**Hand-over after the visit: 20 t cart for moving between halls**

The customer fits out press shops and steel fabricators, and will sell about 40 carts a year under its own service contracts. It needs a battery-driven, trackless transfer cart with a flat, fixed deck. An operator walks beside it with a radio remote or a plug-in pendant. Automatic guidance is not part of this order.

- Payload 20 t, set down level by crane, its centre up to 250 mm off the middle lengthwise and 80 mm sideways. Loads are up to 4 m long and 2 m wide; pallets start at 1200 mm wide.
- Load face at most 1.15 m above the floor. Doors are 2.5 m wide, parking bays 5.2 m long.
- Drives both ways at 10 m/min or more on the level, climbs 4% ramps, and turns right round in an 8 m wide crossing.
- Any one wheel position may lie 10 mm off the plane of the others; all must keep carrying.
- 51.2 V to suit the chargers, 7 kW drive power, six hours' work at full load.
- Dry halls up to 35 °C, swarf on the floor. People step on the deck's edge: allow 2 kN there.
- Stop function to PL d, ISO 13849-1, within reach on every side.
- The sites' 10 t cranes must lift the empty cart. A dead cart must be towable.
- Site fitters change a worn drive wheel with jack and trolley, leaving the drive in, and exchange the battery without a crane.
- Works cost below 60,000 euros, with little money for tooling.

We build industrial trucks: turning, milling and grinding, sheet and plate cutting, press brakes, saws, tube bending, welding, paint and powder. Regular suppliers do castings, forgings, heat treatment, gears, mouldings, extrusions, rubber and electronics.

## Design

**Where 28 tonnes touch the floor**

I allow 7.9 t for the cart, so 27.9 t stands on the wheels. The 8 m crossing and the uneven floor decide the layout. Four steered wheels would turn well, but need four steering drives. Two driven wheels amidships with casters at all four corners would turn in a smaller circle, but a stiff frame on six points can lift the drives off the floor unless they are sprung. I choose two separately driven wheels near the control end and two casters near the other. The cart steers by the difference in wheel speed. It turns about the middle of the drive axle, and the farthest deck corner is hypot(1.10, 3.37) = 3.54 m away: a 7.1 m circle.

Four supports are still one too many. The casters therefore hang on a beam that rocks on a lengthwise pin, and the cart stands on three points. The beam rocks 1.29° each way. The caster contacts are at their closest, 690 mm apart, when both wheels trail inward; even there it follows 690 × tan 1.29° = 15.5 mm.

For the drive tyres the worst load lies 250 mm toward them and 80 mm sideways. With the casters trailing to the rear, and the cart's own weight taken at its middle, the drives carry (20 × 1.97 + 7.9 × 1.72) / 2.84 = 18.7 t. The sideways offset adds 20 × 0.08 / 1.84 = 0.9 t to one wheel, which makes 10.2 t. A solid polyurethane tyre of 559 × 305 is rated 11.6 t at 6 km/h; natural rubber of that size bears about half.

For the casters the load lies to the rear, with both trailing to one side. They carry 13.9 t, and 805/1150 of it falls on one: 9.7 t, or 9.8 t with both turned some 18° toward the drives. Three tyres of 413 × 127 share that at about 3.3 t each, against 3.6 t. They turn singly, so they scrub less than one wide roller.

**Getting loaded casters to swing**

On a 4% ramp the slope takes 27.9 × 9.81 × 0.04 = 10.9 kN, and rolling at an assumed 2% takes 5.5 kN. That is 2.3 kN m at each wheel. Swinging the casters from rest takes far more. I estimate 31 to 38 kN m under a centred load, still to be tested. Each 3.5 kW motor gives 22 N m × 315 × 0.92 = 6.4 kN m at its wheel, or 22.9 kN of pull. Over the 1.84 m track the pair makes 42 kN m, before the drive tyres' own scrub. With that scrub each wheel needs 6.1 to 6.8 kN m, and an estimated 9.6 with the load in its worst corner at a friction of 0.8. That is above the rated 6.4; double torque, 12.8 kN m, is available for 30 s. The 230 mm trail gives the drives their lever on the casters.

The reducer is a bought helical-bevel unit for 10 kN m, 16 kN m momentary, with a hollow shaft. A rubber-bushed torque arm holds it. The spring brake's 25 N m becomes 7.9 kN m at the wheel, against 1.5 kN m on the ramp. With the field weakened the motor reaches 2260 rpm, which is 12.6 m/min.

A wheel between two bearings would load its axle less, but changing it would mean taking the drive apart. I put both bearings inboard and bolt the wheel on outside them. The overhang is 208 mm, so 100 kN bends the 130 mm journal at 100,000 × 208 / 215,700 = 96 MPa. Quenched and tempered 42CrMo4 of this size yields at about 550 MPa, but the stress reverses with every turn. Fatigue at the shoulders, press fits and keyways, with the torque added, is still to be worked out. The outer bearing carries 100 × 400/192 = 208 kN and the inner one 108 kN, both 23026 spherical rollers. The sill is left out beside the wheel, so it comes out sideways with one cover off.

Each caster turns on a four-point slewing ring. With 9.8 t at 230 mm, the equivalent load is 96 + 4.4 × 22/0.4 = about 340 kN, against 720. Pushes along the floor, as at a kerb, come on top; ring and screws are to be calculated for them, then tested. When both casters trail toward the drives, they carry up to 15.2 t, 230 mm off the middle of the rocking pin. One of the two webs that hold the pin, 275 mm apart, then takes 149 × (0.5 + 230/275) = 199 kN. If a kerb stops the casters at the motors' double torque, 92 kN at the floor adds 92 × 705/275 = 236 kN. The web must bear these 435 kN without the deck's help. Between the girders' middles, 1240 mm apart, they make 435 × 1.24 / 4 = 135 kN m. A web of 20 mm S235, 396 mm deep at the pin, would yield: it would see about 420 MPa. I make both webs of 25 mm S355, 476 mm deep there, which gives 135,000,000 / 846,000 = 160 MPa at the pin's hole. The push also bends the web between the two knees that brace it, by 46,000 × 63 / 32,900 = 88 MPa at the boss's edge. With the 121 MPa from the lift at that place it makes 209 MPa, and the steel yields at 345. The bronze bushes sit 163 mm apart, and the worse one sees 149,000 × (0.5 + 230/163) / (85 × 90) = 37 MPa. The kerb adds 52 MPa, for which bushes and pin must still be checked.

**A frame that needs no dies**

At 40 carts a year and this cost, rolled or pressed sections of our own are out. The frame is laser-cut plate, S235 but for the towing lugs, the lifting blocks, and the two webs and their bosses at the rocking pin, slotted together so that it locates itself, then welded. Two box girders lie straight under the load strips. The strips are 270 mm wide at 1230 mm centres, so a centred 1200 mm pallet bears on 114 mm of each rubber pad; set 80 mm off, it still finds 34 mm on one of them. Taking a girder's worst share, 196 × (0.5 + 80/1230) = 111 kN, as one point load between the axles gives 72 kN m. The 276 × 25 flange alone, 505 mm below the deck, carries this at 21 MPa. The depth comes from the room above the bearings, not from stress.

The caster stack of wheel, fork, ring, beam and rocking room puts the deck at 995 mm and the pads at 1020. Four box cross beams join the girders. Side rails of channel section and twelve outriggers carry the deck's edge.

Hubs and bearing housings are ductile iron from three sand patterns, with draft on the cast faces. Welding them from plate would take more machining on 480 pieces a year. Shims between the housings and the frame take up what welding leaves. The beam and forks are S355, welded, with the ring seats milled afterwards.

**Battery, drawer and leads**

Six hours from 51.2 V × 400 Ah = 20.5 kWh allows 3.4 kW on average. Level driving needs about 5.5 kN × 0.21 m/s = 1.2 kW at the wheels. The pack rolls out sideways on nine rollers once a cover on each side, its plugs, its four bolts and a keeper bar are off; the bolts otherwise hold it up clear of the rollers.

The switchgear stands in a drawer that pulls out 480 mm on two telescopic slides. Nineteen cables leave its back through split glands, hang in a slack loop and are gripped again on a comb behind the first cross beam. From there they run in bushed tubes. The stop function sits in a bought safety controller with two contactors in series. A ring of five stop stations, two on each side and one at the far end, joins the panel's own button.

**Order of work**

The frame is welded upside down on its deck. Then come junction boxes, the two bench-built drives, the beam with its casters, the battery tray, the front covers, the drawer, the rear and side covers and last the rubber pads. Side and rear covers hang on pins, so one person can take them off.

**Against the brief**

- 20 t with the given offsets: met on the drive tyres' rating on an even floor, 10.2 of 11.6 t. The caster tyres' 3.3 of 3.6 t must be checked again with the finished cart's weight and that of the props. The whole cart is still to be load-tested.
- Load size: met, deck 4500 × 2200. Pallets of 1200 mm: met when centred; 80 mm off, the 34 mm on one pad is to be tested.
- Load face: met, 1020 of 1150 mm.
- Door and bay: met, 2.2 of 2.5 m wide and 4.64 of 5.2 m long over towing lugs and panel key.
- Speed: met by calculation, 12.6 m/min both ways against 10.
- Ramp: met, 2.3 of 6.4 kN m. At its foot the end loses 45 of 75 mm clearance.
- Turning: the 7.1 m circle fits. Swinging the casters from rest is to be tested.
- Uneven floor: met for the four wheel positions, 15.5 mm against 10. The beam tilts the casters with it, so the three tyres of one share unequally: running straight, the outer two stand 280 × 10/1150 = 2.4 mm apart in height. Their load there is to be worked out and tested; above 3.6 t, the tyres or their mounting must change.
- 51.2 V and 7 kW: met, 2 × 3.5 kW. Six hours: to be tested.
- Heat at 35 °C and tyre wear on swarf: to be tested.
- 2 kN on the edge: met, 28 MPa in the deck plate's 90 mm overhang, taken as 200 mm wide, and 11 MPa in an outrigger, where S235 yields at 235.
- Radio and pendant: receiver, socket and selector are in the drawer; the two hand units aren't in the model yet and must be chosen.
- PL d: laid out for it with two channels, not yet validated. Stops on every side: met.
- Crane: met at 7.9 of 10 t. The finished cart may come out near 8.4 t, and the props come on top, so the first cart gets weighed.
- Towing: two lugs and hand-released brakes; the props must lift by hand too. To be tested.
- Wheel and battery changes: met by layout, to be timed.
- Cost: not costed; the cart must be priced against the 60,000 euros before release, props and scanners included. Laser-cut plate, sawn sections, bought drives and only three patterns serve it.

Some weak spots remain, and two of them must change before release. Until then safe standing under a load at the ends and the protection of people are missed; the model that follows has neither change yet. The deck overhangs the drive axle, so about 8 t on its very end lifts the casters; loads must be set down, not dragged on. With the casters trailing toward the drives, 7.9 × 1.26 / 0.99 = 10 t on the other end lifts the braked wheels. Both ends need props that come down to the floor whenever the cart parks and bar driving until they are up; their place, drive and strength are to be worked out, and they add cost and weight. The obstacle sensors are ordinary ones and are not rated to protect people. Laser scanners rated for that, to PL d, must take their place and watch both ends and the sides that swing out; they cost more. From the present windows they could not see along the sides, so their places at the corners and the fields they watch are to be worked out. The seams between beam and caster pads see a moment that turns with every swivel. They get 18 mm fillets outside and need regular inspection; their fatigue life is still to be worked out.

design.py (build123d, millimetres) builds the pieces and their assembly, and ends with product, the parts list, where each made piece names the folder of its shop programs. Its other words: bodies: what moves as one, the first standing still; joins: how the copies of a body hold; joints: a tree, each at 0 in the pose drawn; stops: copies that meet at the end of a range; loops: pins that close a linkage; couples: gears, screws, belts and cables; rolls: how it runs on the floor; cables: drawn only; order: each copy with the way it comes from, and how far; show: about six seconds of the product at work; along: threaded on before the wire is fixed; carries: the load of its use; yearly: how many are made in a year; spec: the ratings, loads, sizes and flows of such a product; drives: what moves each axis; tools: tool points with their payload; unit: two parts of one bought reducer or screw. Part 1 of 4:

FILE: design.py
"""Trackless 20 t pallet transfer cart: x across the deck, y along it with the control end at -y, z up."""

import math
from functools import cache

from build123d import *


SIDES = (-1, 1)
FIT = 1  # gap at each side of a slotted or coped plate
CENTRE_DEPTH = 7
SHIM = 2  # the middle size of the shim sets that take up what welding leaves
CLINCH = {4: (5.4, 7.9, 2), 5: (6.4, 8.7, 2), 6: (8.7, 11, 4)}  # clinch nuts: hole, diameter, height
TUBE_PLAY = 0.6  # a welded tube lies on the bottom of a hole that is this much wider

# Deck and upper beam
DECK_L, DECK_W, DECK_TOP, PLATE = 4500, 2200, 995, 14
UNDER = DECK_TOP - PLATE
STRIP_X, STRIP_W, STRIP_L, STRIP_T, PAD_T, PAD_MARGIN = 615, 270, 4480, 20, 5, 6
END_Y, BEAM_X, SEAM = 2235, 1010, 795
INNER_Y = END_Y - PLATE
LEDGE_X, LEDGE_T = 1092, 6
RAIL_H, RAIL_W, RAIL_T = 180, 80, 12  # side channel
RAIL_X = BEAM_X - RAIL_W
STATION_YS, STATION_D, STATION_HOLES = (-1750, 1750), 20, [(s * 46, 0) for s in SIDES]  # stop buttons under the deck's overhang
AERIAL_X, AERIAL_Y = 1060, 1950  # on the ledges, front left and rear right

# Girders and cross beams
GIRDER_X, GIRDER_W, FLANGE_W, FLANGE_T, KNUCKLE_R = 620, 256, 276, 25, 50
DEEP, MEDIUM, SHALLOW = 495, 660, SEAM + PLATE  # lower edges of the girder's webs
STEP_Y, TAPER_Y = 1640, (830, 1100)  # the rear overhang flanges start at the pivot web's face
WEB_XS = [s * GIRDER_X + k * (GIRDER_W - PLATE) / 2 for s in SIDES for k in SIDES]
PITCH, CROSS_W, CROSS_FLANGE_W = 745, 128, 160
CROSS_YS = [k * PITCH for k in (-2, -1, 0, 1)]
CROSS_WEB_YS = [y + k * (CROSS_W - PLATE) / 2 for y in CROSS_YS for k in SIDES]
STRINGER_X, STRINGER_H = 165, 140
KNEE_Z, KNEE_TOE, KNEE_RUN = 610, 25, 400  # the stringers' knees at the pivot webs
DEEP_LAP, SHALLOW_LAP = 740, 910  # where the slots of crossing webs end
END_BOX_Y = 2076
DIAPHRAGM_YS = [-1118, -372, 372]
OUTRIGGER_YS = [s * (k + 0.5) * PITCH for s in SIDES for k in range(3)]
VENT_D = 40
SLEEVE_D, SLEEVE_WALL, SLEEVE_L, SLEEVE_XS, SLEEVE_Z = 88.9, 4, 148, (-275, 0, 275), 665
GUIDE_Y, GUIDE_Z = -1616, DEEP - FLANGE_T - SLEEVE_D / 2
CONDUIT_D, CONDUIT_WALL, CONDUIT_X, CONDUIT_Z, CONDUIT_YS = 42.4, 2.6, 850, 885, (-1660, 1660)  # outboard of the girders, from end bay to end bay
COMB_W, COMB_D, COMB_Y, COMB_Z = 840, 90, -1375, 525
JUNCTION_X, JUNCTION_Y, JUNCTION_Z, JUNCTION_PLATE = 945, -1860, 670, (270, 230)  # a box behind each of the two foremost side covers
JUNCTION_HOLES = [(a * 115, b * 55) for a in SIDES for b in SIDES]
LIFT_L, LIFT_W, LIFT_H, LIFT_THREAD, LIFT_Y, LUG_T = 180, 90, 50, 30, 1240, 20
LIFT_PLACES = [(s * (GIRDER_X + (GIRDER_W + LIFT_L) / 2), e * LIFT_Y) for s in SIDES for e in SIDES]
ROCK_STOP_W = GIRDER_W + 16

# Skirt
SKIRT_X, CLEARANCE, SHEET, BAY_X = 1085, 75, 3, 492
COVER_TOP = SEAM - 2
FACE_X, FACE_Y = SKIRT_X - SHEET, END_Y - SHEET  # where the covers bear
POST_FOOT, SILL_H, POST_W, ANGLE_W, ANGLE_T = CLEARANCE + 5, 100, 140, 80, 10
BAY_POST_W, BAY_POST_D, BAY_POST_T = 60, 120, 10  # channel
POST_BACK = BAY_X + SHIM
BAY_POST_X, BAY_POST_YS = POST_BACK + BAY_POST_W / 2, (BAY_POST_D / 2 - FACE_Y, -1710)
POST_YS = [k * PITCH for k in range(-2, 3)]
SCREW_IN, SCREW_ZS = 45, (128, 731)
HANGER_D, HANGER_L, HANGER_Z, GRIP = 8, 20, 670, (120, 20, 720)  # pins that a cover hangs on; its finger slot to ISO 13857: width, height, place
SIDE_COVER_YS, SIDE_COVER_L = [(k + 0.5) * PITCH for k in range(-3, 3)], PITCH - 6
SIDE_SCREW_YS = [s * (PITCH / 2 - SCREW_IN) for s in SIDES]
END_SCREW_XS, REAR_SCREW_XS = (BAY_POST_X, SKIRT_X - SCREW_IN), (SCREW_IN, SKIRT_X - SCREW_IN)
KICK_Y, KICK_TOP, KICK_ZS = -2215, 253, (125, 215)

# Windows of the end covers: middle, sill, width, height
BEACON_WINDOW = (-733, 461, 160, 107)
LEFT_WINDOW = (-733, 266, 126, 70)
RIGHT_WINDOW = (801, 475, 126, 70)
CHARGE_WINDOW = (801, 311, 126, 70)
REAR_WINDOW = (733, 266, 126, 70)
BRACKET_LIFT, BRACKET_HOLE_DROP, BRACKET_HOLE_X, DEVICE_HOLE_X = 4, 20, 38, 25
SENSOR_BRACKET, BEACON_BRACKET, CHARGE_BRACKET = (105, 31, 80, 2), (124, 42, 125, 3), (110, 45, 100, 3)  # width, drop, reach, sheet
SENSOR_IN, BEACON_IN, CHARGE_IN, CHARGE_HOLE_Y, CHARGE_H = 42, 68, 65, 15, 44

# Wheels: polyurethane press-on tyres, one of 22 x 12 x 16 on each drive and three of 16 1/4 x 5 x 11 1/4 on each caster
DRIVE_TYRE, CASTER_TYRE = (559, 305, 428, 406.4), (413, 127, 302, 285.75)  # diameter, width, the band's outside and bore
AXLE_Z, CASTER_Z, BAND_STRETCH = DRIVE_TYRE[0] / 2, CASTER_TYRE[0] / 2, 0.3
CASTER_HUB_W, HUB_D, HUB_LEAD = 130, CASTER_TYRE[3] + BAND_STRETCH, 32  # press fit
POCKET_DS, HUB_WEB, POCKET_DRAFT = (176, 250), 60, 3

# Drive unit, measured from the cart's middle
# Both bearings stand under the girder. The wheel is bolted on outboard of them, and comes off through the side cover's opening.
AXLE_Y, WHEEL_X, BEARING_XS, SPACER_L, SEAL_D = -1.5 * PITCH, 920, (520, 712), 38, 150
ROLLER_BORE, ROLLER_D, ROLLER_W = 130, 200, 52  # 23026
ROLLER_SEAT, JOURNAL_D = ROLLER_D + 0.04, ROLLER_BORE + 0.03  # G7 and m6
HOUSING_W, HOUSING_D, CENTRE_H, FOOT_L, FOOT_T, FOOT_BOLT_Y, TOOLING_Y, HOUSING_DRAFT = 90, 260, 150, 440, 45, 168, 204, 1
CAP_D, CAP_T, CAP_SPIGOT, CAP_CIRCLE = 256, 14, 13.8, 230
SEAT_BAR, SEAT_L, SEAT_W, SEAT_T, SEAT_TOP = 520, FOOT_L + 0.4, HOUSING_W, 50, DEEP - FLANGE_T
SEAT_RECESS = AXLE_Z + CENTRE_H + SHIM + SEAT_T - SEAT_TOP
REDUCER_X, REDUCER_BORE, REDUCER_L, REDUCER_FACE, REDUCER_RATIO = SLEEVE_XS[-1], 100, 310, 148, 315
REDUCER_YS, REDUCER_ZS = (-190, 280), (-180, 300)  # from the axle: its sump stays 24 above the skirt's edge
MOTOR_Y, MOTOR_Z, MOTOR_CIRCLE = 350, -45, 200  # from the axle
HUB_X, HUB_L, HUB_BORE, HUB_BOSS, HUB_FLANGE = BEARING_XS[1] + ROLLER_W / 2 + SPACER_L, 240, 125, 180, (280, 35)
HUB_SEAT = HUB_BORE + 0.05  # H7/r6: the bare hub is pressed on cold, and is pulled by the threads of its wheel bolts
WHEEL_WEB, WHEEL_PILOT, WHEEL_CIRCLE = 40, 176, 225  # the ten-bolt wheel face, 10 x 225 on a 176 pilot
AXLE_START, AXLE_END, HUB_THREAD = REDUCER_X - REDUCER_L / 2 + 5, HUB_X + HUB_L + 24, 120
WHEEL_KEY, REDUCER_KEY = (32, 18, 200, 11), (28, 16, 280, 10)  # DIN 6885: width, height, length, depth in the shaft
ARM_T, ARM_CIRCLE, ARM_SPIGOT, ARM_EYE = 25, 260, 180, (PITCH / 2, 95)
EYE_D, EYE_L, BUSH_D, BUSH_L, TORQUE_PIN_D, TORQUE_PIN_L = 120, 80, 90, 90, 25, 120
LUG_GAP = TORQUE_PIN_L - 2 * PLATE - 0.2  # the bush floats between the lugs
ARM_X = REDUCER_X - REDUCER_FACE - ARM_T / 2

# Balance beam and casters
CASTER_X, CASTER_Y, TRAIL, THICK = 575, 2 * PITCH, 230, 25  # the long trail lets the drives swing the loaded casters
CASTER_PITCH, CASTER_WHEELS = 140, 3  # narrow wheels that turn singly scrub least
CASTER_WHEEL_XS = [(k - (CASTER_WHEELS - 1) / 2) * CASTER_PITCH for k in range(CASTER_WHEELS)]
FORK_W, FORK_Z, FORK_YS, FORK_WEB_H = CASTER_WHEELS * CASTER_PITCH, 435, (-215, 270), 140
SLEW_D, SLEW_BORE, SLEW_H, SLEW_STEP, SLEW_CIRCLES, SLEW_SCREWS, BALL_CIRCLE, BALL_D = 493, 307, 70, 10, (343, 457), 16, 400, 25
SLEW_PLATE, REGISTER = 45, 4  # each ring stands in a register that is milled after welding
SLEW_Z = FORK_Z + SLEW_PLATE - REGISTER
PAD_Z = SLEW_Z + SLEW_H
BEAM_FOOT, BEAM_TOP, BEAM_CROWN, BEAM_END, BEAM_GAP = PAD_Z - REGISTER + SLEW_PLATE, 778, 825, 860, 130
RIB_XS, RIB_H, PAD_D = [s * x for s in SIDES for x in (190, 315, 835)], 170, 545
PIVOT_Z, PIVOT_GAP, PIVOT_T, PIN_D, TUBE_D, TUBE_L, LINER_D, LINER_FLANGE = 705, 250, 25, 90, 150, 238, 110, 5
PIVOT_YS = [CASTER_Y + k * (PIVOT_GAP + PIVOT_T) / 2 for k in SIDES]
BOSS_D, BOSS_T, BOSS_SPIGOT = 190, 25, 130
BOSS_FACE = PIVOT_GAP / 2 + PIVOT_T + BOSS_T
KEEPER_T, KEEPER_BITE, KEEPER_HOLES = 12, 12, [(s * 42, -60) for s in SIDES]
CASTER_BORE, CUP_D, CUP_DEPTH, TAPER_W, CONE_W, CASTER_SEAL_D = 70, 125, 40, 26.25, 24, 85  # 30214, packed with grease for life
DISTANCE_D = 80  # tube and shim bear on the cones' small faces, inside the cages
CUP_SEAT, HUB_GAP = CUP_D - 0.07, (CASTER_PITCH - CASTER_HUB_W) / 2
END_PLAY, SETTING_SHIM = 0.08, 1  # each wheel's shim is picked on the bench, 0.5 to 2 in steps of 0.05, for 0.05 to 0.12 of end play
RING_L = HUB_GAP + CUP_DEPTH - TAPER_W - END_PLAY / 2
DISTANCE_L = CASTER_PITCH - 2 * (RING_L + CONE_W) - SETTING_SHIM
CASTER_HEAD, CASTER_TAIL, CASTER_NUT_H = 14, 20, 14

# The tray's walls guide its base within 1.5 a side, and the base stops on the right keeper with the holes in line.
# Its feet pass 3 under the keepers; the four bolts then draw it up against them, off the rollers.
BED_TOP, BATTERY_LIFT = SILL_H + POST_FOOT + 10, 3
BATTERY_Y, BATTERY_Z, BATTERY, BATTERY_FOOT = PITCH / 2, BED_TOP + BATTERY_LIFT, (1000, 500, 270), 10
BED_D, BED_AXLE, BED_XS = 50, 14, [490 - k * 190 for k in range(9)]  # the tray's rollers
BED_Z = BED_TOP - BED_D / 2
TRAY_L, TRAY_W, TRAY_T, TRAY_R, TRAY_EAR, TRAY_END, TRAY_Z = 1120, BATTERY[1] + 3, 8, 10, 30, -1060, BED_Z - 58
TRAY_BOLT_XS, WASHERS = (-380, 0, 380), {12: (13, 24, 2.5), 16: (17, 30, 3)}  # bore, outside, thickness
HOLD_W, HOLD_T, HOLD_YS, HOLD_ENDS, HOLD_HOLE = 60, 25, (-200, 200), (-15, 15), 17  # the keepers over the pack's feet
HOLD_X, HOLD_Z = (BATTERY[0] + HOLD_W) / 2, BATTERY_Z + BATTERY_FOOT
BATTERY_HOLES = [(s * HOLD_X, y) for s in SIDES for y in HOLD_YS]

# Control drawer
BOX_X, BOX_Z, BOX_TOP, BOX_T, BOX_RIM = 463, 260, 633, 3, 22
BOX_D, DRAWER_TRAVEL = 560, 480
BOX_BACK = BOX_D - END_Y
LID_T, LID_LIP, LID_GAP, GASKET_T, GASKET_GAP = 1.5, 38, 2.5, 5, 3.3
LID_Z, LID_Y = BOX_TOP + GASKET_GAP, BOX_D / 2 - END_Y
LID_X, LID_HALF = BOX_X + LID_GAP + LID_T, BOX_D / 2 + LID_GAP + LID_T
HINGE_X, HINGE_Y, HINGE_Z, HINGE_HOLES, LEAF_T = 300, BOX_BACK + 12, 595, (22, 20), 6.5
LID_ROOM = (HINGE_Y - DRAWER_TRAVEL + END_Y, SEAM - HINGE_Z)  # from the drawn-out hinge to the upper beam's edge
LID_OPEN = round(math.degrees(math.atan2(*LID_ROOM[::-1]) - math.asin((LID_Z + LID_T - HINGE_Z) / math.hypot(*LID_ROOM))), 2)
CATCH_Y, CATCH_CUP, CATCH_RIM, CATCH_TRAVEL = 70 - END_Y, (92, 64), 43, 14
CATCH_HOLES = [(a * 54, b * 24) for a in SIDES for b in SIDES]
PANEL_Z, PANEL_PITCH, KNOB_Z, BUTTON_X, BUTTON_ZS = 450, 152, 557, 393, (519, 395)
KEY_X, GAUGE_X, STOP_X, SELECTOR_X, SOCKET_X = [k * PANEL_PITCH for k in range(-2, 3)]
NECK_D, GAUGE_D, SOCKET_D = 40, 85, 42
NECKS = [(KEY_X, PANEL_Z), (STOP_X, PANEL_Z), (SELECTOR_X, PANEL_Z), *[(BUTTON_X, z) for z in BUTTON_ZS]]
SOCKET_HOLES = [(a * 23, b * 23) for a in SIDES for b in SIDES]
BOLT_Z, BOLT_L, BOLT_TRAVEL, BOLT_BASE, KEEPER_X = 319, 206, 50, 3.5, -510
BOLT_HOLES = [(x, s * 21) for x in (16, BOLT_L / 2, BOLT_L - 16) for s in SIDES]
SLIDE_Z, SLIDE_Y, SLIDE_L, RUNNER_T, RUNNER_H = 355, -2200, 620, 10, 160
SLIDE_FIXED_HOLES, BOX_SIDE_HOLES, RUNNER_ZS = (120, 250, 390, 590), (-210, -70, 70, 210), (297, 413)
SLIDE_MOVING_HOLES = [LID_Y + y - SLIDE_Y for y in BOX_SIDE_HOLES]

# Inside the drawer
GLAND_D, GLAND_Z = 25, 515
GLAND_PITCH, PHASE_XS = 42, (255, 305, 355)
DATA_X, POWER_X, HARNESS_X, LOOP_X, ENCODER_X, COAX_X = [k * GLAND_PITCH for k in range(6)]
BRAKE_X = PHASE_XS[-1] + GLAND_PITCH
GLAND_XS = [DATA_X, *[s * x for s in SIDES for x in (POWER_X, HARNESS_X, LOOP_X, ENCODER_X, COAX_X, *PHASE_XS, BRAKE_X)]]
STAY_X, STAY_Y, STAY_Z, STAY_HOLES = 415, HINGE_Y - 330, 345, [(0, s * 30) for s in SIDES]
STAY_FOOT, STAY_HEAD = (6, 20), (3, 14)  # thickness of the bracket's base, height of its pin
STAY_PINS = Vector(0, BOX_BACK - BOX_T - STAY_FOOT[1], STAY_Z), Vector(0, STAY_Y, LID_Z - STAY_HEAD[1])
STAY_LINE, HINGE_PIN = STAY_PINS[1] - STAY_PINS[0], Vector(0, HINGE_Y, HINGE_Z)
STAY_STROKE = round((HINGE_PIN + (STAY_PINS[1] - HINGE_PIN).rotate(Axis.X, -LID_OPEN) - STAY_PINS[0]).length - STAY_LINE.length, 2)
MOUNT_Y, MOUNT_SIZE, MOUNT_T, MOUNT_Z = -1930, (860, 440), 12, BOX_Z + BOX_T
MOUNT_TOP = MOUNT_Z + MOUNT_T
MOUNT_HOLES = [(s * x, y) for s in SIDES for x in (170, 412) for y in (-205, 0, 205)]
BOARD_AT, BOARD_SIZE, BOARD_T, BOARD_LIFT = (-290, -2040), (200, 120), 1.6, 10
BOARD_Z = MOUNT_TOP + BOARD_LIFT
BOARD_HOLES = [(x, s * 54) for x in (-94, 0, 94) for s in SIDES]
# Board plugs, each coded to its own socket: place and number of poles
PLUGS = {"supply": (-80, 50, 2), "feed": (-68, 50, 2), "left brake": (-56, 50, 2), "right brake": (-43, 50, 2),
         "left harness": (-21, 50, 7), "right harness": (21, 50, 7), "left": (45, 50, 3), "right": (60, 50, 3), "battery": (75, 50, 3),
         "safety": (-63, -50, 9), "horn": (-18, -50, 2), "pendant": (30, -50, 5), "radio": (60, -50, 6)}
# Switchgear: where each unit stands, and its screw holes
GEAR = {"Controller": ([(s * PHASE_XS[1], -1825) for s in SIDES], [(a * 96, b * 70) for a in SIDES for b in SIDES]),
        "Main fuse": ([(25, -1830)], [(0, s * 62) for s in SIDES]),
        "Negative bar": ([(-25, -1830)], [(0, s * 62) for s in SIDES]),
        "Contactor": ([(122, -1790), (0, -1985)], [(s * 52, 0) for s in SIDES]),
        "Safety controller": ([(-122, -1815)], [(0, s * 62) for s in SIDES]),
        "Terminal rail": ([(-125, -1985)], [(0, s * 68) for s in SIDES]),
        "Converter": ([(160, -2035)], [(a * 32, b * 78) for a in SIDES for b in SIDES]),
        "Receiver": ([(330, -2035)], [(s * 66, 0) for s in SIDES])}
GEAR_FOOT = 6
GEAR_HOLES = [(x + u, y + v) for places, holes in GEAR.values() for x, y in places for u, v in holes]


# Features and sketches


def block(x0, x1, y0, y1, z0, z1, mode=Mode.ADD):
    with Locations(((x0 + x1) / 2, (y0 + y1) / 2, (z0 + z1) / 2)):
        Box(abs(x1 - x0), abs(y1 - y0), abs(z1 - z0), mode=mode)


def rod(d, start, end, at=((0, 0),), axis="z", mode=Mode.ADD):
    """Cylinders along an axis; at gives their places on the other two."""
    k = "xyz".index(axis)
    with Locations(*[(*p[:k], (start + end) / 2, *p[k:]) for p in at]):
        Cylinder(d / 2, abs(end - start), rotation=((0, 90, 0), (90, 0, 0), (0, 0, 0))[k], mode=mode)


def hole(d, start, end, at=((0, 0),), axis="z"):
    rod(d, start, end, at, axis, Mode.SUBTRACT)


def circle_of(d, count, first=0):
    return [(d / 2 * math.cos(a), d / 2 * math.sin(a)) for a in (math.radians(first + 360 * k / count) for k in range(count))]


def outline(corners, plane=Plane.XY):
    """A polygon; a third number rounds that corner."""
    with BuildSketch() as sketch:
        with BuildLine():
            Polyline(*[c[:2] for c in corners], close=True)
        make_face()
        for c in corners:
            if len(c) > 2 and c[2]:
                fillet(sketch.vertices().sort_by_distance(c[:2])[0], c[2])
    face = sketch.sketch.face()
    return plane * (face if face.normal_at().Z > 0 else -face)


def rectangle(x0, x1, y0, y1, r=0, plane=Plane.XY):
    return outline([(x0, y0, r), (x1, y0, r), (x1, y1, r), (x0, y1, r)], plane)


def mirrored(half):
    return [*half, *[(-c[0], *c[1:]) for c in reversed(half)]]


def folded(line, t, r, plane=Plane.XY):
    """The section of a bent sheet whose right-hand face follows the line; r is the inner radius."""
    points, near, far = [Vector(*p) for p in line], [], []
    for k, p in enumerate(points):
        a, b = (p - points[k - 1] if k else points[1] - p).normalized(), (points[k + 1] - p if k + 1 < len(points) else p - points[k - 1]).normalized()
        q, turn = p + Vector(-a.Y - b.Y, a.X + b.X) * t / (1 + a.dot(b)), a.cross(b).Z
        radii = (0, 0) if abs(turn) < 1e-6 else (r + t, r) if turn > 0 else (r, r + t)
        near.append((p.X, p.Y, radii[0]))
        far.append((q.X, q.Y, radii[1]))
    return outline(near + far[::-1], plane)


def stepped(start, *steps, edge=1, root=0, inside=False):
    """The contour (radius, z, fillet) of a turned surface from its (diameter, end) steps, with chamfered edges."""
    way, points = -1 if inside else 1, []
    for k, (d, end) in enumerate(steps):
        for z, other, inward in ((start, steps[k - 1][0] if k else None, 1), (end, steps[k + 1][0] if k + 1 < len(steps) else None, -1)):
            if other is None or way * (d - other) > 0:
                c = edge if other is None else min(edge, abs(d - other) / 4)
                points += [(d / 2 - way * c, z, 0), (d / 2, z + inward * c, 0)][::inward]
            else:
                points.append((d / 2, z, root))
        start = end
    return points


def section(outside, inside=None):
    """Half the section of a turned piece, for revolving about z."""
    return outline(outside + (inside or [(0, outside[0][1]), (0, outside[-1][1])])[::-1], Plane.XZ)


def flat(corners, t, holes=()):
    """A plate with its outline and its (diameter, places) holes."""
    with BuildPart() as plate:
        extrude(outline(corners), t)
        for d, at in holes:
            hole(d, 0, t, at)
    return plate.part


def bar(width, length, t, holes=()):
    return flat(mirrored([(width / 2, -length / 2), (width / 2, length / 2)]), t, holes)


def pipe(d, wall, length):
    with BuildPart() as tube:
        rod(d, 0, length)
        hole(d - 2 * wall, 0, length)
    return tube.part


def lathed(outside, inside=None):
    with BuildPart() as piece:
        revolve(section(outside, inside), Axis.Z)
    return piece.part


def centre_hole(z):
    revolve(outline([(0, z), (CENTRE_DEPTH * math.tan(math.radians(30)), z), (0, z - CENTRE_DEPTH)], Plane.XZ), Axis.Z, mode=Mode.SUBTRACT)


def slots(places, z0, z1, width=PLATE):
    """Half-lap slots in a web whose sketch hangs from the deck's underside."""
    for u in places:
        block(u - width / 2 - FIT, u + width / 2 + FIT, z0 - UNDER, z1 - UNDER, 0, THICK, Mode.SUBTRACT)


def hung(corners):
    return [(c[0], c[1] - UNDER, *c[2:]) for c in corners]


def tube_holes(d, places, z):
    hole(d + TUBE_PLAY, 0, THICK, hung([(x, z + TUBE_PLAY / 2) for x in places]))


# Deck

COPE = [(RAIL_X - FIT, UNDER), (RAIL_X - FIT, UNDER - RAIL_T - FIT), (BEAM_X - RAIL_T, UNDER - RAIL_T - FIT),
        (BEAM_X - RAIL_T, UNDER - RAIL_H + RAIL_T + FIT), (RAIL_X - FIT, UNDER - RAIL_H + RAIL_T + FIT)]  # a web's end, let into the side rail


def make_deck():
    with BuildPart() as deck:
        extrude(rectangle(-DECK_W / 2, DECK_W / 2, -DECK_L / 2, DECK_L / 2, 30), PLATE)
        hole(LIFT_THREAD + 3, 0, PLATE, LIFT_PLACES)
    return deck.part


@cache
def make_load_strip():  # without the fillet weld along its foot
    return bar(STRIP_W, STRIP_L, STRIP_T)


@cache
def make_strip_pad():
    return bar(STRIP_W - 2 * PAD_MARGIN, STRIP_L - 4, PAD_T)


# Frame: box girders under the strips and box cross beams, slotted into each other and welded

GIRDER_END = PIVOT_YS[0] + PIVOT_T / 2


@cache
def make_girder_web():
    step = GIRDER_END - PIVOT_T - FIT
    with BuildPart() as web:
        extrude(outline(hung([(-INNER_Y, UNDER), (-INNER_Y, SHALLOW), (-STEP_Y, SHALLOW), (-STEP_Y, DEEP), (TAPER_Y[0], DEEP, KNUCKLE_R),
                              (TAPER_Y[1], MEDIUM, KNUCKLE_R + FLANGE_T), (step, MEDIUM), (step, SHALLOW), (INNER_Y, SHALLOW), (INNER_Y, UNDER)])), PLATE)
        slots(CROSS_WEB_YS, DEEP, DEEP_LAP)
        slots(PIVOT_YS, SHALLOW, SHALLOW_LAP, PIVOT_T)
        slots([s * (END_BOX_Y + PLATE / 2) for s in SIDES], SHALLOW, SHALLOW_LAP)
    return web.part


@cache
def make_girder_flange():
    rise = MEDIUM - DEEP
    with BuildPart() as flange:
        extrude(folded([(GIRDER_END, rise), (TAPER_Y[1], rise), (TAPER_Y[0], 0), (-STEP_Y, 0)], FLANGE_T, KNUCKLE_R, Plane.YZ), FLANGE_W / 2, both=True)
    return flange.part


@cache
def make_girder_diaphragm():
    return bar(GIRDER_W - 2 * PLATE, UNDER - DEEP, PLATE, [(3 * VENT_D, [(0, 0)])])


@cache
def make_deck_stringer():
    """Its two knees brace the pivot webs against the casters' lengthwise push."""
    root, edge = PIVOT_GAP / 2 + PIVOT_T + FIT, UNDER - STRINGER_H
    knee = [(root, edge), (root, KNEE_Z), (root + KNEE_TOE, KNEE_Z), (root + KNEE_RUN, edge)]
    with BuildPart() as stringer:
        extrude(rectangle(-INNER_Y, INNER_Y, -STRINGER_H, 0), PLATE)
        for s in SIDES:
            extrude(outline(hung([(CASTER_Y + s * y, z) for y, z in knee])), PLATE)
        slots(CROSS_WEB_YS + [s * (END_BOX_Y + PLATE / 2) for s in SIDES], SHALLOW, SHALLOW_LAP)
        slots(PIVOT_YS, SHALLOW, SHALLOW_LAP, PIVOT_T)
    return stringer.part


@cache
def make_outrigger():
    root = GIRDER_X + GIRDER_W / 2
    return flat([(x - root, z) for x, z in hung([(root, UNDER), *COPE[:4], (root, COPE[3][1])])], PLATE,
                [(CONDUIT_D + TUBE_PLAY, hung([(CONDUIT_X - root, CONDUIT_Z + TUBE_PLAY / 2)]))])


@cache
def make_cross_web():
    knee = [(RAIL_X - FIT, SEAM), (FACE_X - PLATE, SEAM), (FACE_X - PLATE, POST_FOOT + 5), (940, POST_FOOT + 5), (810, DEEP - 60), (810, DEEP, 15)]
    with BuildPart() as web:
        extrude(outline(hung(mirrored(COPE + knee))), PLATE)
        slots(WEB_XS, DEEP_LAP, UNDER)
        slots([s * STRINGER_X for s in SIDES], SHALLOW_LAP, UNDER)
        tube_holes(SLEEVE_D, SLEEVE_XS, SLEEVE_Z)
        tube_holes(CONDUIT_D, (-CONDUIT_X, CONDUIT_X), CONDUIT_Z)
        hole(VENT_D, 0, PLATE, hung([(s * x, DEEP_LAP) for s in SIDES for x in (STRINGER_X, GIRDER_X)]))
    return web.part


TRAY_THREADS = [(x, 0) for x in TRAY_BOLT_XS]


@cache
def make_cross_flange():
    return bar(2 * GIRDER_X - FLANGE_W, CROSS_FLANGE_W, FLANGE_T)


@cache
def make_tray_flange():  # the cross flanges that carry the battery
    return bar(2 * GIRDER_X - FLANGE_W, CROSS_FLANGE_W, FLANGE_T, [(16, TRAY_THREADS)])


@cache
def make_pivot_web():  # deep enough at the pin to bear a kerb's push without the deck
    with BuildPart() as web:
        extrude(outline(hung(mirrored(COPE + [(RAIL_X - FIT, SEAM), (800, MEDIUM), (300, MEDIUM), (180, PIVOT_Z - 200)]))), PIVOT_T)
        slots(WEB_XS + [s * STRINGER_X for s in SIDES], SHALLOW_LAP, UNDER)
        hole(BOSS_SPIGOT + 0.5, 0, PIVOT_T, hung([(0, PIVOT_Z)]))
        tube_holes(CONDUIT_D, (-CONDUIT_X, CONDUIT_X), CONDUIT_Z)
    return web.part


@cache
def make_inner_end_web():
    with BuildPart() as web:
        extrude(outline(hung(mirrored(COPE + [(RAIL_X - FIT, SHALLOW)]))), PLATE)
        slots(WEB_XS + [s * STRINGER_X for s in SIDES], SHALLOW_LAP, UNDER)
        hole(VENT_D, 0, PLATE, hung([(x, SHALLOW_LAP) for x in (0, *[s * x for s in SIDES for x in (330, GIRDER_X, 840)])]))
    return web.part


def make_end_web():
    return bar(2 * BEAM_X, UNDER - SEAM, PLATE)


END_STATION = SHALLOW_LAP - (UNDER + SEAM) / 2  # in line with the inner web's middle hole
END_STATION_HOLES = [(x, END_STATION + z) for x, z in STATION_HOLES]


def make_rear_end_web():
    return bar(2 * BEAM_X, UNDER - SEAM, PLATE, [(STATION_D + 0.5, [(0, END_STATION)]), (5, END_STATION_HOLES)])


@cache
def make_end_flange():
    return bar(2 * (RAIL_X - FIT), INNER_Y - END_BOX_Y, PLATE)


@cache
def make_overhang_flange():
    return bar(FLANGE_W, END_BOX_Y - STEP_Y - FIT, PLATE)


@cache
def make_rock_stop():
    return bar(ROCK_STOP_W, PIVOT_GAP - 2 * FIT, PLATE)


RAIL_STATION_HOLES = [(0, y + v) for y in STATION_YS for v, _ in STATION_HOLES]


@cache
def make_side_rail():
    with BuildPart() as rail:
        block(-RAIL_H / 2, RAIL_H / 2, 0, RAIL_W, -INNER_Y, INNER_Y)
        block(RAIL_T - RAIL_H / 2, RAIL_H / 2 - RAIL_T, RAIL_T, RAIL_W, -INNER_Y, INNER_Y, Mode.SUBTRACT)
        hole(STATION_D + 0.5, 0, RAIL_T, [(0, y) for y in STATION_YS], "y")
        hole(5, 0, RAIL_T, RAIL_STATION_HOLES, "y")
    return rail.part


@cache
def make_ledge():
    out = LEDGE_X - BEAM_X
    return flat(mirrored([(INNER_Y - FIT, -RAIL_W), (INNER_Y - FIT, 0), (END_Y + SHEET, 0), (END_Y + SHEET, out, 3)]), LEDGE_T,
                [(GLAND_D + 0.5, [(-AERIAL_Y, AERIAL_X - BEAM_X)])])


@cache
def make_lifting_block():  # under the deck, for an M30 swivel hoist ring of 5 t: any two opposite rings bear the empty cart
    return bar(LIFT_L, LIFT_W, LIFT_H, [(LIFT_THREAD, [(0, 0)])])


@cache
def make_towing_lug():  # for a 4.75 t shackle; the pair also guards the rear stop button
    return flat([(0, -70), (100, -50, 40), (100, 50, 40), (0, 70)], LUG_T, [(32, [(58, 0)])])


# Posts and sills that carry the covers, tapped M10

SILL_TOP = POST_FOOT + SILL_H
SIDE_POST_HOLES = [(s * SCREW_IN, SCREW_ZS[1] - (SEAM + SILL_TOP) / 2) for s in SIDES]
SIDE_POST_PINS = [(s * SCREW_IN, HANGER_Z - (SEAM + SILL_TOP) / 2) for s in SIDES]
# The sill is left out beside the drive wheel: with the cover off, the wheel comes out sideways.
SHORT_SILL, SIDE_SILL = (ANGLE_W - FACE_Y, POST_YS[0] + POST_W / 2), (POST_YS[1] - POST_W / 2, FACE_Y - ANGLE_W)
SHORT_SILL_HOLES, SIDE_SILL_HOLES = [[(y + s * SCREW_IN, SCREW_ZS[0] - POST_FOOT - SILL_H / 2) for y in ys for s in SIDES] for ys in (POST_YS[:1], POST_YS[1:])]
REAR_SILL_HOLES = [(s * SCREW_IN, SCREW_ZS[0] - POST_FOOT - SILL_H / 2) for s in SIDES]
CORNER_POST_HOLES = [(SCREW_IN - SHEET, z - POST_FOOT) for z in SCREW_ZS]
CORNER_POST_PINS = [(SCREW_IN - SHEET, HANGER_Z - POST_FOOT)]
FRONT_SILL_XS = (POST_BACK + BAY_POST_W, FACE_X - ANGLE_W)


@cache
def make_side_post():
    return bar(POST_W, SEAM - SILL_TOP, PLATE, [(10, SIDE_POST_HOLES), (HANGER_D, SIDE_POST_PINS)])


def sill(start, end, screws):
    return flat([(start, -SILL_H / 2), (end, -SILL_H / 2), (end, SILL_H / 2), (start, SILL_H / 2)], PLATE, [(10, screws)])


@cache
def make_side_sill():
    return sill(*SIDE_SILL, SIDE_SILL_HOLES)


@cache
def make_short_sill():
    return sill(*SHORT_SILL, SHORT_SILL_HOLES)


def make_rear_sill():
    return bar(2 * (FACE_X - ANGLE_W), SILL_H, PLATE, [(10, REAR_SILL_HOLES)])


@cache
def make_front_sill():
    return bar(FRONT_SILL_XS[1] - FRONT_SILL_XS[0], SILL_H, PLATE)


@cache
def make_corner_post():
    with BuildPart() as post:
        block(0, ANGLE_W, 0, ANGLE_W, 0, SEAM - POST_FOOT)
        block(ANGLE_T, ANGLE_W, ANGLE_T, ANGLE_W, 0, SEAM - POST_FOOT, Mode.SUBTRACT)
        for leg in "xy":
            hole(10, 0, ANGLE_T, CORNER_POST_HOLES, leg)
            hole(HANGER_D, 0, ANGLE_T, CORNER_POST_PINS, leg)
    return post.part


KEEPER_SCREWS = [(KEEPER_X, BOLT_Z + s * 21) for s in SIDES]
POST_COVER_HOLES, POST_KEEPER_HOLES = [(BAY_POST_W / 2, z - POST_FOOT) for z in SCREW_ZS], [(-x - POST_BACK, z - POST_FOOT) for x, z in KEEPER_SCREWS]


def channel(bolt_zs):
    """A post of the control bay: its back lies toward the drawer, at y = 0."""
    half = BAY_POST_D / 2
    block(-half, half, 0, BAY_POST_W, 0, SEAM - POST_FOOT)
    block(BAY_POST_T - half, half - BAY_POST_T, BAY_POST_T, BAY_POST_W, 0, SEAM - POST_FOOT, Mode.SUBTRACT)
    hole(11, 0, BAY_POST_T, [(0, z - POST_FOOT) for z in bolt_zs], "y")


@cache
def make_bay_post():  # both flanges are tapped, so that it serves on either side
    with BuildPart() as post:
        channel(KICK_ZS + RUNNER_ZS)
        hole(10, -BAY_POST_D / 2, BAY_POST_D / 2, POST_COVER_HOLES, "x")
        hole(4, -BAY_POST_D / 2, 0, POST_KEEPER_HOLES, "x")
    return post.part


@cache
def make_inner_bay_post():
    with BuildPart() as post:
        channel(RUNNER_ZS)
    return post.part


# Wheel seats and cable ways


@cache
def make_wheel_seat():  # the ends of the recess are the housing's stops; all four seats are welded under the girders while bolted to one straight jig bar
    with BuildPart() as seat:
        block(-SEAT_BAR / 2, SEAT_BAR / 2, -SEAT_W / 2, SEAT_W / 2, 0, SEAT_T)
        block(-SEAT_L / 2, SEAT_L / 2, -SEAT_W / 2, SEAT_W / 2, SEAT_T - SEAT_RECESS, SEAT_T, Mode.SUBTRACT)
        hole(24, 0, SEAT_T, [(s * FOOT_BOLT_Y, 0) for s in SIDES])
    return seat.part


@cache
def make_housing_shim():  # its thickness is picked to bring the four seats to one plane
    slot = [(FOOT_BOLT_Y - 13, -HOUSING_W / 2), (FOOT_BOLT_Y - 13, 13, 12), (FOOT_BOLT_Y + 13, 13, 12), (FOOT_BOLT_Y + 13, -HOUSING_W / 2)]
    return flat(mirrored([*slot, (FOOT_L / 2 - FIT, -HOUSING_W / 2, 3), (FOOT_L / 2 - FIT, HOUSING_W / 2, 3)]), SHIM)


@cache
def make_torque_lug():
    top = DEEP - FLANGE_T - AXLE_Z - ARM_EYE[1]
    return flat(mirrored([(28, -40, 25), (70, top)]), PLATE, [(TORQUE_PIN_D + 0.3, [(0, 0)])])


@cache
def make_cable_sleeve():
    return pipe(SLEEVE_D, SLEEVE_WALL, SLEEVE_L)


@cache
def make_conduit():
    return pipe(CONDUIT_D, CONDUIT_WALL, CONDUIT_YS[1] - CONDUIT_YS[0])


COMB_ROOT = CROSS_YS[0] + CROSS_W / 2


def make_cable_comb():
    return bar(COMB_W, COMB_D, LEDGE_T, [(GLAND_D + 0.5, [(x, COMB_Y - COMB_ROOT - COMB_D / 2) for x in GLAND_XS])])


JUNCTION_MIDDLE = SEAM - JUNCTION_PLATE[1] / 2
JUNCTION_THREADS = [(x, y + JUNCTION_Z - JUNCTION_MIDDLE) for x, y in JUNCTION_HOLES]


@cache
def make_junction_plate():  # it hangs from the ledge
    return bar(*JUNCTION_PLATE, LEDGE_T, [(6, JUNCTION_THREADS)])


# Covers and their brackets


def bracket_holes(window):
    return [(window[0] + s * BRACKET_HOLE_X, window[1] - BRACKET_HOLE_DROP) for s in SIDES]


def cover(x0, x1, screws, windows=(), brackets=(), keeper=(), hangs=False):
    with BuildPart() as sheet:
        feet = [(x, CLEARANCE, 10 if abs(x) == BAY_X else 3) for x in (x0, x1)]
        extrude(outline([*feet, (x1, COVER_TOP, 3), (x0, COVER_TOP, 3)]), SHEET)
        hole(12, 0, SHEET, [(x, z) for x in screws for z in SCREW_ZS])
        for x, z, w, h in windows:
            extrude(outline([(x - w / 2, z, 2), (x + w / 2, z, 2), (x + w / 2, z + h, h / 6), (x - w / 2, z + h, h / 6)]), SHEET, mode=Mode.SUBTRACT)
        for window in brackets:
            hole(CLINCH[5][0], 0, SHEET, bracket_holes(window))
        if keeper:
            hole(5, 0, SHEET, keeper)
        if hangs:
            with BuildSketch():
                with Locations(*[(x, HANGER_Z) for x in screws]):
                    SlotOverall(2 * HANGER_D, HANGER_D + 1)
                with Locations((sum(screws) / 2, GRIP[2])):
                    SlotOverall(*GRIP[:2])
            extrude(amount=SHEET, mode=Mode.SUBTRACT)
    return sheet.part


def make_left_cover():
    return cover(-SKIRT_X, -BAY_X, [-x for x in END_SCREW_XS], (BEACON_WINDOW, LEFT_WINDOW), (BEACON_WINDOW, LEFT_WINDOW), KEEPER_SCREWS)


def make_right_cover():
    return cover(BAY_X, SKIRT_X, END_SCREW_XS, (RIGHT_WINDOW, CHARGE_WINDOW), (RIGHT_WINDOW,))


@cache
def make_rear_cover():
    return cover(2, SKIRT_X, REAR_SCREW_XS, (REAR_WINDOW,), (REAR_WINDOW,), hangs=True)


@cache
def make_side_cover():
    return cover(-SIDE_COVER_L / 2, SIDE_COVER_L / 2, SIDE_SCREW_YS, hangs=True)


def make_kick_plate():
    x, hole_y = BAY_X, BAY_POST_YS[0] - KICK_Y
    with BuildPart() as plate:
        extrude(folded([(-x, 80), (-x, 0), (x, 0), (x, 80)], SHEET, SHEET, Plane.XZ), KICK_TOP - CLEARANCE)
        hole(12, -x, x, [(CLEARANCE - z, hole_y) for z in KICK_ZS], "x")
    return plate.part


def window_bracket(width, drop, reach, t, device):
    """An angle that is screwed to the cover's face and reaches in over the window's sill."""
    with BuildPart() as bracket:
        extrude(folded([(0, -drop), (0, BRACKET_LIFT), (reach, BRACKET_LIFT)], t, t, Plane.YZ), width / 2, both=True)
        hole(5.5, -t, 0, [(s * BRACKET_HOLE_X, -BRACKET_HOLE_DROP) for s in SIDES], "y")
        hole(5.5, 0, BRACKET_LIFT + t, [(s * DEVICE_HOLE_X, device) for s in SIDES])
    return bracket.part


@cache
def make_sensor_bracket():
    return window_bracket(*SENSOR_BRACKET, SENSOR_IN)


def make_beacon_bracket():
    return window_bracket(*BEACON_BRACKET, BEACON_IN)


def make_charge_bracket():
    width, drop, reach, t = CHARGE_BRACKET
    with BuildPart() as bracket:
        extrude(folded([(reach, BRACKET_LIFT), (SHEET, BRACKET_LIFT), (SHEET, -drop)], t, t, Plane.YZ), width / 2, both=True)
        hole(CLINCH[6][0], 0, BRACKET_LIFT, [(0, CHARGE_IN + s * CHARGE_HOLE_Y) for s in SIDES])
    return bracket.part


# Wheels

HUB_FACE, HUB_KEYWAY = WHEEL_X - WHEEL_WEB / 2 - HUB_X, HUB_BORE / 2 + WHEEL_KEY[1] - WHEEL_KEY[3] + 0.4
WHEEL_HOLES = circle_of(WHEEL_CIRCLE, 10, 18)
DRIVE_HUB_OUTSIDE = stepped(0, (HUB_BOSS, HUB_FACE - HUB_FLANGE[1]), (HUB_FLANGE[0], HUB_FACE), (WHEEL_PILOT - 0.15, HUB_FACE + WHEEL_WEB + 10),
                            (WHEEL_PILOT - 8, HUB_L), edge=1.5, root=2)
DRIVE_HUB_INSIDE = stepped(0, (HUB_BORE, HUB_L), edge=1.5, inside=True)
CASTER_HUB_OUTSIDE = [*stepped(0, (HUB_D - 0.8, HUB_LEAD - 2), edge=2)[:3], *stepped(HUB_LEAD - 2, (HUB_D, CASTER_HUB_W), edge=2)[1:]]  # the tyre starts on a lead
CASTER_HUB_INSIDE = stepped(0, (CUP_SEAT, CUP_DEPTH), (CUP_D - 12, CASTER_HUB_W - CUP_DEPTH), (CUP_SEAT, CASTER_HUB_W), root=0.8, inside=True)


def hub_pockets(width, stock=0):
    """The sections of the two cast grooves between boss and rim."""
    (inner, outer), lean, depth = [d / 2 for d in POCKET_DS], math.tan(math.radians(POCKET_DRAFT)), (width - HUB_WEB) / 2
    groove = [(inner - stock * lean, -stock, 0), (outer + stock * lean, -stock, 0), (outer - depth * lean, depth, 12), (inner + depth * lean, depth, 12)]
    return [outline(groove, Plane.XZ), outline([(r, width - z, k) for r, z, k in groove], Plane.XZ)]

@cache
def make_drive_hub():
    with BuildPart() as hub:
        revolve(section(DRIVE_HUB_OUTSIDE, DRIVE_HUB_INSIDE), Axis.Z)
        block(0, HUB_KEYWAY, -WHEEL_KEY[0] / 2, WHEEL_KEY[0] / 2, 0, HUB_L, Mode.SUBTRACT)
        hole(20, HUB_FACE - HUB_FLANGE[1], HUB_FACE, WHEEL_HOLES)
    return hub.part


@cache
def make_caster_hub():
    with BuildPart() as hub:
        revolve(section(CASTER_HUB_OUTSIDE, CASTER_HUB_INSIDE), Axis.Z)
        revolve(hub_pockets(CASTER_HUB_W), Axis.Z, mode=Mode.SUBTRACT)
    return hub.part


@cache
def make_tyre_band(_, width, d, bore):  # its bore is drawn as its hub stretches it
    return lathed([(d / 2, s * width / 2) for s in SIDES], stepped(-width / 2, (bore + BAND_STRETCH - 0.08, width / 2), edge=2, inside=True))


@cache
def make_tyre(d, width, band, _):
    r, w = band / 2, width / 2
    return lathed([(r + 2, -w), (d / 2, 9 - w, 14), (d / 2, w - 9, 14), (r + 2, w)], [(r, -w), (r, w)])


@cache
def make_wheel_centre():
    """The drive wheel is bought with its tyre pressed on."""
    w, rim, web = DRIVE_TYRE[1] / 2, DRIVE_TYRE[3] / 2 - 25, WHEEL_WEB / 2
    half = [(rim + 6, -w), (rim, -web, 20), (WHEEL_PILOT / 2 + 3, -web), (WHEEL_PILOT / 2, 3 - web)]
    with BuildPart() as centre:
        revolve(section(stepped(-w, (DRIVE_TYRE[3] + BAND_STRETCH - 0.08, w), edge=2), [*half, *[(r, -z, *k) for r, z, *k in half[::-1]]]), Axis.Z)
        hole(22, -web, web, WHEEL_HOLES)
    return centre.part


# Drive axle and its bearing units

REDUCER_END, AXLE_ROOT, STUB_ROOT, RELIEF_W, RELIEF_DEPTH = REDUCER_X + REDUCER_L / 2, 1.5, 2, 5, 1.6
INNER_NUT_X, OUTER_NUT_X = BEARING_XS[0] - ROLLER_W / 2 - SPACER_L, HUB_X + HUB_L
# Each bearing comes from its own end against the collar, and the outer one passes the hub's seat with 5 to spare.
AXLE_STEPS = [(d, x - AXLE_START) for d, x in ((REDUCER_BORE - 0.04, REDUCER_END), (ROLLER_BORE, BEARING_XS[0] + ROLLER_W / 2),
                                               (SEAL_D, BEARING_XS[1] - ROLLER_W / 2), (ROLLER_BORE, HUB_X - 2),
                                               (HUB_SEAT, OUTER_NUT_X - 1 - RELIEF_W), (HUB_THREAD, AXLE_END))]
AXLE_ROOTS = {AXLE_STEPS[0][0]: STUB_ROOT, ROLLER_BORE: AXLE_ROOT, HUB_SEAT: 1, HUB_THREAD: 0}
AXLE_OUTSIDE = [(r, z, root and AXLE_ROOTS[2 * r]) for r, z, root in stepped(0, *AXLE_STEPS, edge=1.5, root=1)]
AXLE_RELIEFS = [(ROLLER_BORE, INNER_NUT_X + 1 - AXLE_START), (HUB_THREAD, AXLE_STEPS[4][1])]
JOURNALS = [(AXLE_RELIEFS[0][1] + RELIEF_W, AXLE_STEPS[1][1] - AXLE_ROOT), (AXLE_STEPS[2][1] + AXLE_ROOT, AXLE_STEPS[3][1] - 1.5)]
WHEEL_KEY_X = HUB_X + HUB_L / 2
AXLE_KEYS = [(REDUCER_KEY, REDUCER_BORE, REDUCER_X - AXLE_START), (WHEEL_KEY, HUB_SEAT, WHEEL_KEY_X - AXLE_START)]
END_THREAD, END_DRILL = 42, 50


@cache
def make_drive_axle():
    with BuildPart() as axle:
        revolve(section(AXLE_OUTSIDE), Axis.Z)
        for start, end in JOURNALS:
            rod(JOURNAL_D, start, end)
        for d, z in AXLE_RELIEFS:
            revolve(rectangle(d / 2 - RELIEF_DEPTH, d / 2, z, z + RELIEF_W, 0, Plane.XZ), Axis.Z, mode=Mode.SUBTRACT)
        for (width, _, length, depth), d, z in AXLE_KEYS:
            with BuildSketch(Plane.YZ.offset(d / 2 - depth)):
                with Locations((0, z)):
                    SlotOverall(length, width, rotation=90)
            extrude(amount=depth, mode=Mode.SUBTRACT)
        hole(20, 0, END_THREAD)
        hole(17.5, 0, END_DRILL)
        centre_hole(AXLE_END - AXLE_START)
    return axle.part


@cache
def make_key(width, height, length, _):
    with BuildPart() as key:
        with BuildSketch(Plane.YZ):
            SlotOverall(length - 0.4, width - 0.02, rotation=90)
        extrude(amount=height)
    return key.part


SPACER_OUTSIDE, SPACER_INSIDE = stepped(0, (SEAL_D, SPACER_L), edge=1.5), stepped(0, (ROLLER_BORE + 0.1, SPACER_L), edge=1.5, inside=True)
END_PLATE_T, END_PLATE_L = 12, 16
END_PLATE_OUTSIDE = stepped(0, (REDUCER_BORE + 25, END_PLATE_T), (REDUCER_BORE - 0.1, END_PLATE_L), edge=0.5, root=0.8)
END_PLATE_INSIDE = stepped(0, (21, END_PLATE_L), edge=0.5, inside=True)


@cache
def make_axle_sleeve():
    return lathed(SPACER_OUTSIDE, SPACER_INSIDE)


@cache
def make_end_plate():
    return lathed(END_PLATE_OUTSIDE, END_PLATE_INSIDE)


CAP_HOLES, CAP_THREAD, CAP_DRILL = circle_of(CAP_CIRCLE, 4, 45), 20, 25
NIPPLE_D, NIPPLE_THREAD, SPOT_D, SPOT_DEPTH = 12, 12, 46, 3
POCKET_D, POCKET_AT = 40, (114, 100)
FOOT_STOCK, HOUSING_TOOLING = 4, [(CENTRE_H - FOOT_T / 2, s * TOOLING_Y) for s in SIDES]


def housing_outline(stock=0):
    """The casting seen along its bore, the foot toward +x; stock is what the foot's seat and ends carry for milling."""
    top, under, end = CENTRE_H + stock, CENTRE_H - FOOT_T - SPOT_DEPTH, FOOT_L / 2 + stock
    with BuildSketch() as sketch:
        Circle(HOUSING_D / 2)
        add(outline([(0, -HOUSING_D / 2), (under, -HOUSING_D / 2, 12), (under, -end, 5), (top, -end),
                     (top, end), (under, end, 5), (under, HOUSING_D / 2, 12), (0, HOUSING_D / 2)]))
    return sketch.sketch


def housing_pockets():
    """Cast pockets in both faces, where boss and foot would make the wall too thick."""
    mouth, depth = HOUSING_W / 2, 30
    pocket = lathed([(POCKET_D / 2 - depth * math.tan(math.radians(POCKET_DRAFT)), mouth - depth, 8), (POCKET_D / 2, mouth)])
    return [Pos(POCKET_AT[0], s * POCKET_AT[1]) * Rot(turn, 0, 0) * pocket for s in SIDES for turn in (0, 180)]


@cache
def make_bearing_housing():
    half, feet = HOUSING_W / 2, [(s * FOOT_BOLT_Y, 0) for s in SIDES]
    with BuildPart() as housing:
        extrude(housing_outline(FOOT_STOCK), half, both=True, taper=HOUSING_DRAFT)
        block(-HOUSING_D, CENTRE_H, -FOOT_L / 2, FOOT_L / 2, -half, half, Mode.INTERSECT)
        add(housing_pockets(), mode=Mode.SUBTRACT)
        revolve(section(stepped(-half, (ROLLER_SEAT, half), inside=True)), Axis.Z, mode=Mode.SUBTRACT)
        for s in SIDES:
            hole(10, s * half, s * (half - CAP_THREAD), CAP_HOLES)
            hole(8.5, s * half, s * (half - CAP_DRILL), CAP_HOLES)
        hole(25, 0, CENTRE_H, feet, "x")
        hole(SPOT_D, 0, CENTRE_H - FOOT_T, feet, "x")
        hole(8.5, -half, half, HOUSING_TOOLING)
        hole(20, -HOUSING_D / 2, SPOT_DEPTH - HOUSING_D / 2, axis="x")
        hole(NIPPLE_D, -HOUSING_D / 2, SPOT_DEPTH + NIPPLE_THREAD - HOUSING_D / 2, axis="x")
        hole(10.2, -HOUSING_D / 2, 0, axis="x")
    return housing.part


CAP_L, CAP_LIP, SEAL_W = CAP_T + CAP_SPIGOT, 4, 12
CAP_OUTSIDE = stepped(0, (CAP_D, CAP_T), (ROLLER_D - 0.08, CAP_L), root=0.8)
SEAL_CAP_INSIDE = stepped(0, (SEAL_D + 4, CAP_LIP), (SEAL_D + 20, CAP_LIP + SEAL_W + 2), (ROLLER_D - 16, CAP_L), root=0.8, inside=True)


@cache
def make_seal_cap():
    with BuildPart() as cap:
        revolve(section(CAP_OUTSIDE, SEAL_CAP_INSIDE), Axis.Z)
        hole(11, 0, CAP_T, CAP_HOLES)
    return cap.part


ARM_HOLES = circle_of(ARM_CIRCLE, 8)
EYE_OUTSIDE, EYE_INSIDE = stepped(0, (EYE_D, EYE_L)), stepped(0, (BUSH_D, EYE_L), edge=2, inside=True)


@cache
def make_torque_arm():
    with BuildPart() as arm:
        with BuildSketch():
            ring = Circle(ARM_CIRCLE / 2 + ARM_T + 5)
            with Locations(ARM_EYE):
                eye = Circle(EYE_D / 2 + ARM_T)
            heading, splay = math.atan2(ARM_EYE[1], ARM_EYE[0]), math.acos((ring.radius - eye.radius) / math.hypot(*ARM_EYE))
            ways = [Vector(math.cos(heading + s * splay), math.sin(heading + s * splay)) for s in SIDES]
            tangents = [ways[0] * ring.radius, *[Vector(ARM_EYE) + way * eye.radius for way in ways], ways[1] * ring.radius]
            add(outline([(p.X, p.Y) for p in tangents]))
        extrude(amount=ARM_T)
        hole(ARM_SPIGOT + 0.5, 0, ARM_T)
        hole(17.5, 0, ARM_T, ARM_HOLES)
        hole(EYE_D + TUBE_PLAY, 0, ARM_T, [(ARM_EYE[0], ARM_EYE[1] + TUBE_PLAY / 2)])
    return arm.part


@cache
def make_arm_eye():
    return lathed(EYE_OUTSIDE, EYE_INSIDE)


# Balance beam


@cache
def make_balance_plate():
    # Seam to each caster pad: an 18 mm fillet on the plate's outer side, carried round the seam's ends, and 8 mm on its inner side
    half = [(BEAM_END, BEAM_FOOT, 0), (BEAM_END, BEAM_TOP, 0), (400, BEAM_TOP, 100), (110, BEAM_CROWN, 100)]
    return flat([(x, z - PIVOT_Z, r) for x, z, r in mirrored(half)], THICK, [(TUBE_D + TUBE_PLAY, [(0, TUBE_PLAY / 2)])])


@cache
def make_balance_rib():
    return bar(BEAM_GAP, RIB_H, PLATE)


TOP_FLANGE_XS = (TUBE_D / 2, RIB_XS[-2] + PLATE / 2)


@cache
def make_balance_top_flange():  # the flanges close the beam against the twist of the casters' trail
    return bar(TOP_FLANGE_XS[1] - TOP_FLANGE_XS[0], BEAM_GAP, PLATE)


def make_balance_bottom_flange():
    """The beam's tension flange runs from pad to pad; the grease gun goes through its hole."""
    with BuildPart() as flange:
        extrude(rectangle(-CASTER_X, CASTER_X, -BEAM_GAP / 2 - THICK, BEAM_GAP / 2 + THICK), PLATE)
        hole(PAD_D, 0, PLATE, [(s * CASTER_X, 0) for s in SIDES])  # bevelled by hand, welded through to the pads from both sides
        hole(VENT_D, 0, PLATE)
    return flange.part


SLEW_HOLES = [circle_of(d, SLEW_SCREWS, 180 / SLEW_SCREWS) for d in SLEW_CIRCLES]
PAD_REGISTER, FORK_REGISTER = (SLEW_CIRCLES[0] + 30, SLEW_D + 0.15), (SLEW_BORE - 0.15, BALL_CIRCLE + 10)  # inner and outer diameter of each milled seat
PAD_TOOLING, FORK_TOOLING = circle_of(PAD_D - 24, 4, 45), [(s * 180, y) for s in SIDES for y in (-170, 230)]


@cache
def make_caster_pad():
    with BuildPart() as pad:
        rod(PAD_D, 0, SLEW_PLATE)
        hole(PAD_REGISTER[0], 0, SLEW_PLATE)
        hole(PAD_REGISTER[1], 0, REGISTER)
        hole(18, 0, SLEW_PLATE, SLEW_HOLES[1])
        hole(8.5, 0, SLEW_PLATE, PAD_TOOLING)
    return pad.part


TUBE_OUTSIDE, TUBE_INSIDE = stepped(0, (TUBE_D, TUBE_L)), stepped(0, (LINER_D, TUBE_L), inside=True)
LINER_OUTSIDE, LINER_INSIDE = stepped(0, (140, LINER_FLANGE), (LINER_D + 0.09, 85), root=0.8), stepped(0, (PIN_D, 85), inside=True)
BOSS_OUTSIDE, BOSS_INSIDE = stepped(0, (BOSS_D, BOSS_T), (BOSS_SPIGOT, BOSS_T + PIVOT_T)), stepped(0, (PIN_D, BOSS_T + PIVOT_T), inside=True)
PIN_SLOT = 2 * BOSS_FACE + 5
PIN_OUTSIDE = stepped(0, (PIN_D - 0.25, PIN_SLOT + 30), edge=3)


def make_pivot_tube():
    with BuildPart() as tube:
        revolve(section(TUBE_OUTSIDE, TUBE_INSIDE), Axis.Z)
        hole(NIPPLE_D, -TUBE_D / 2, 0, [(0, TUBE_L / 2)], "y")
    return tube.part


@cache
def make_pivot_bush():
    return lathed(LINER_OUTSIDE, LINER_INSIDE)
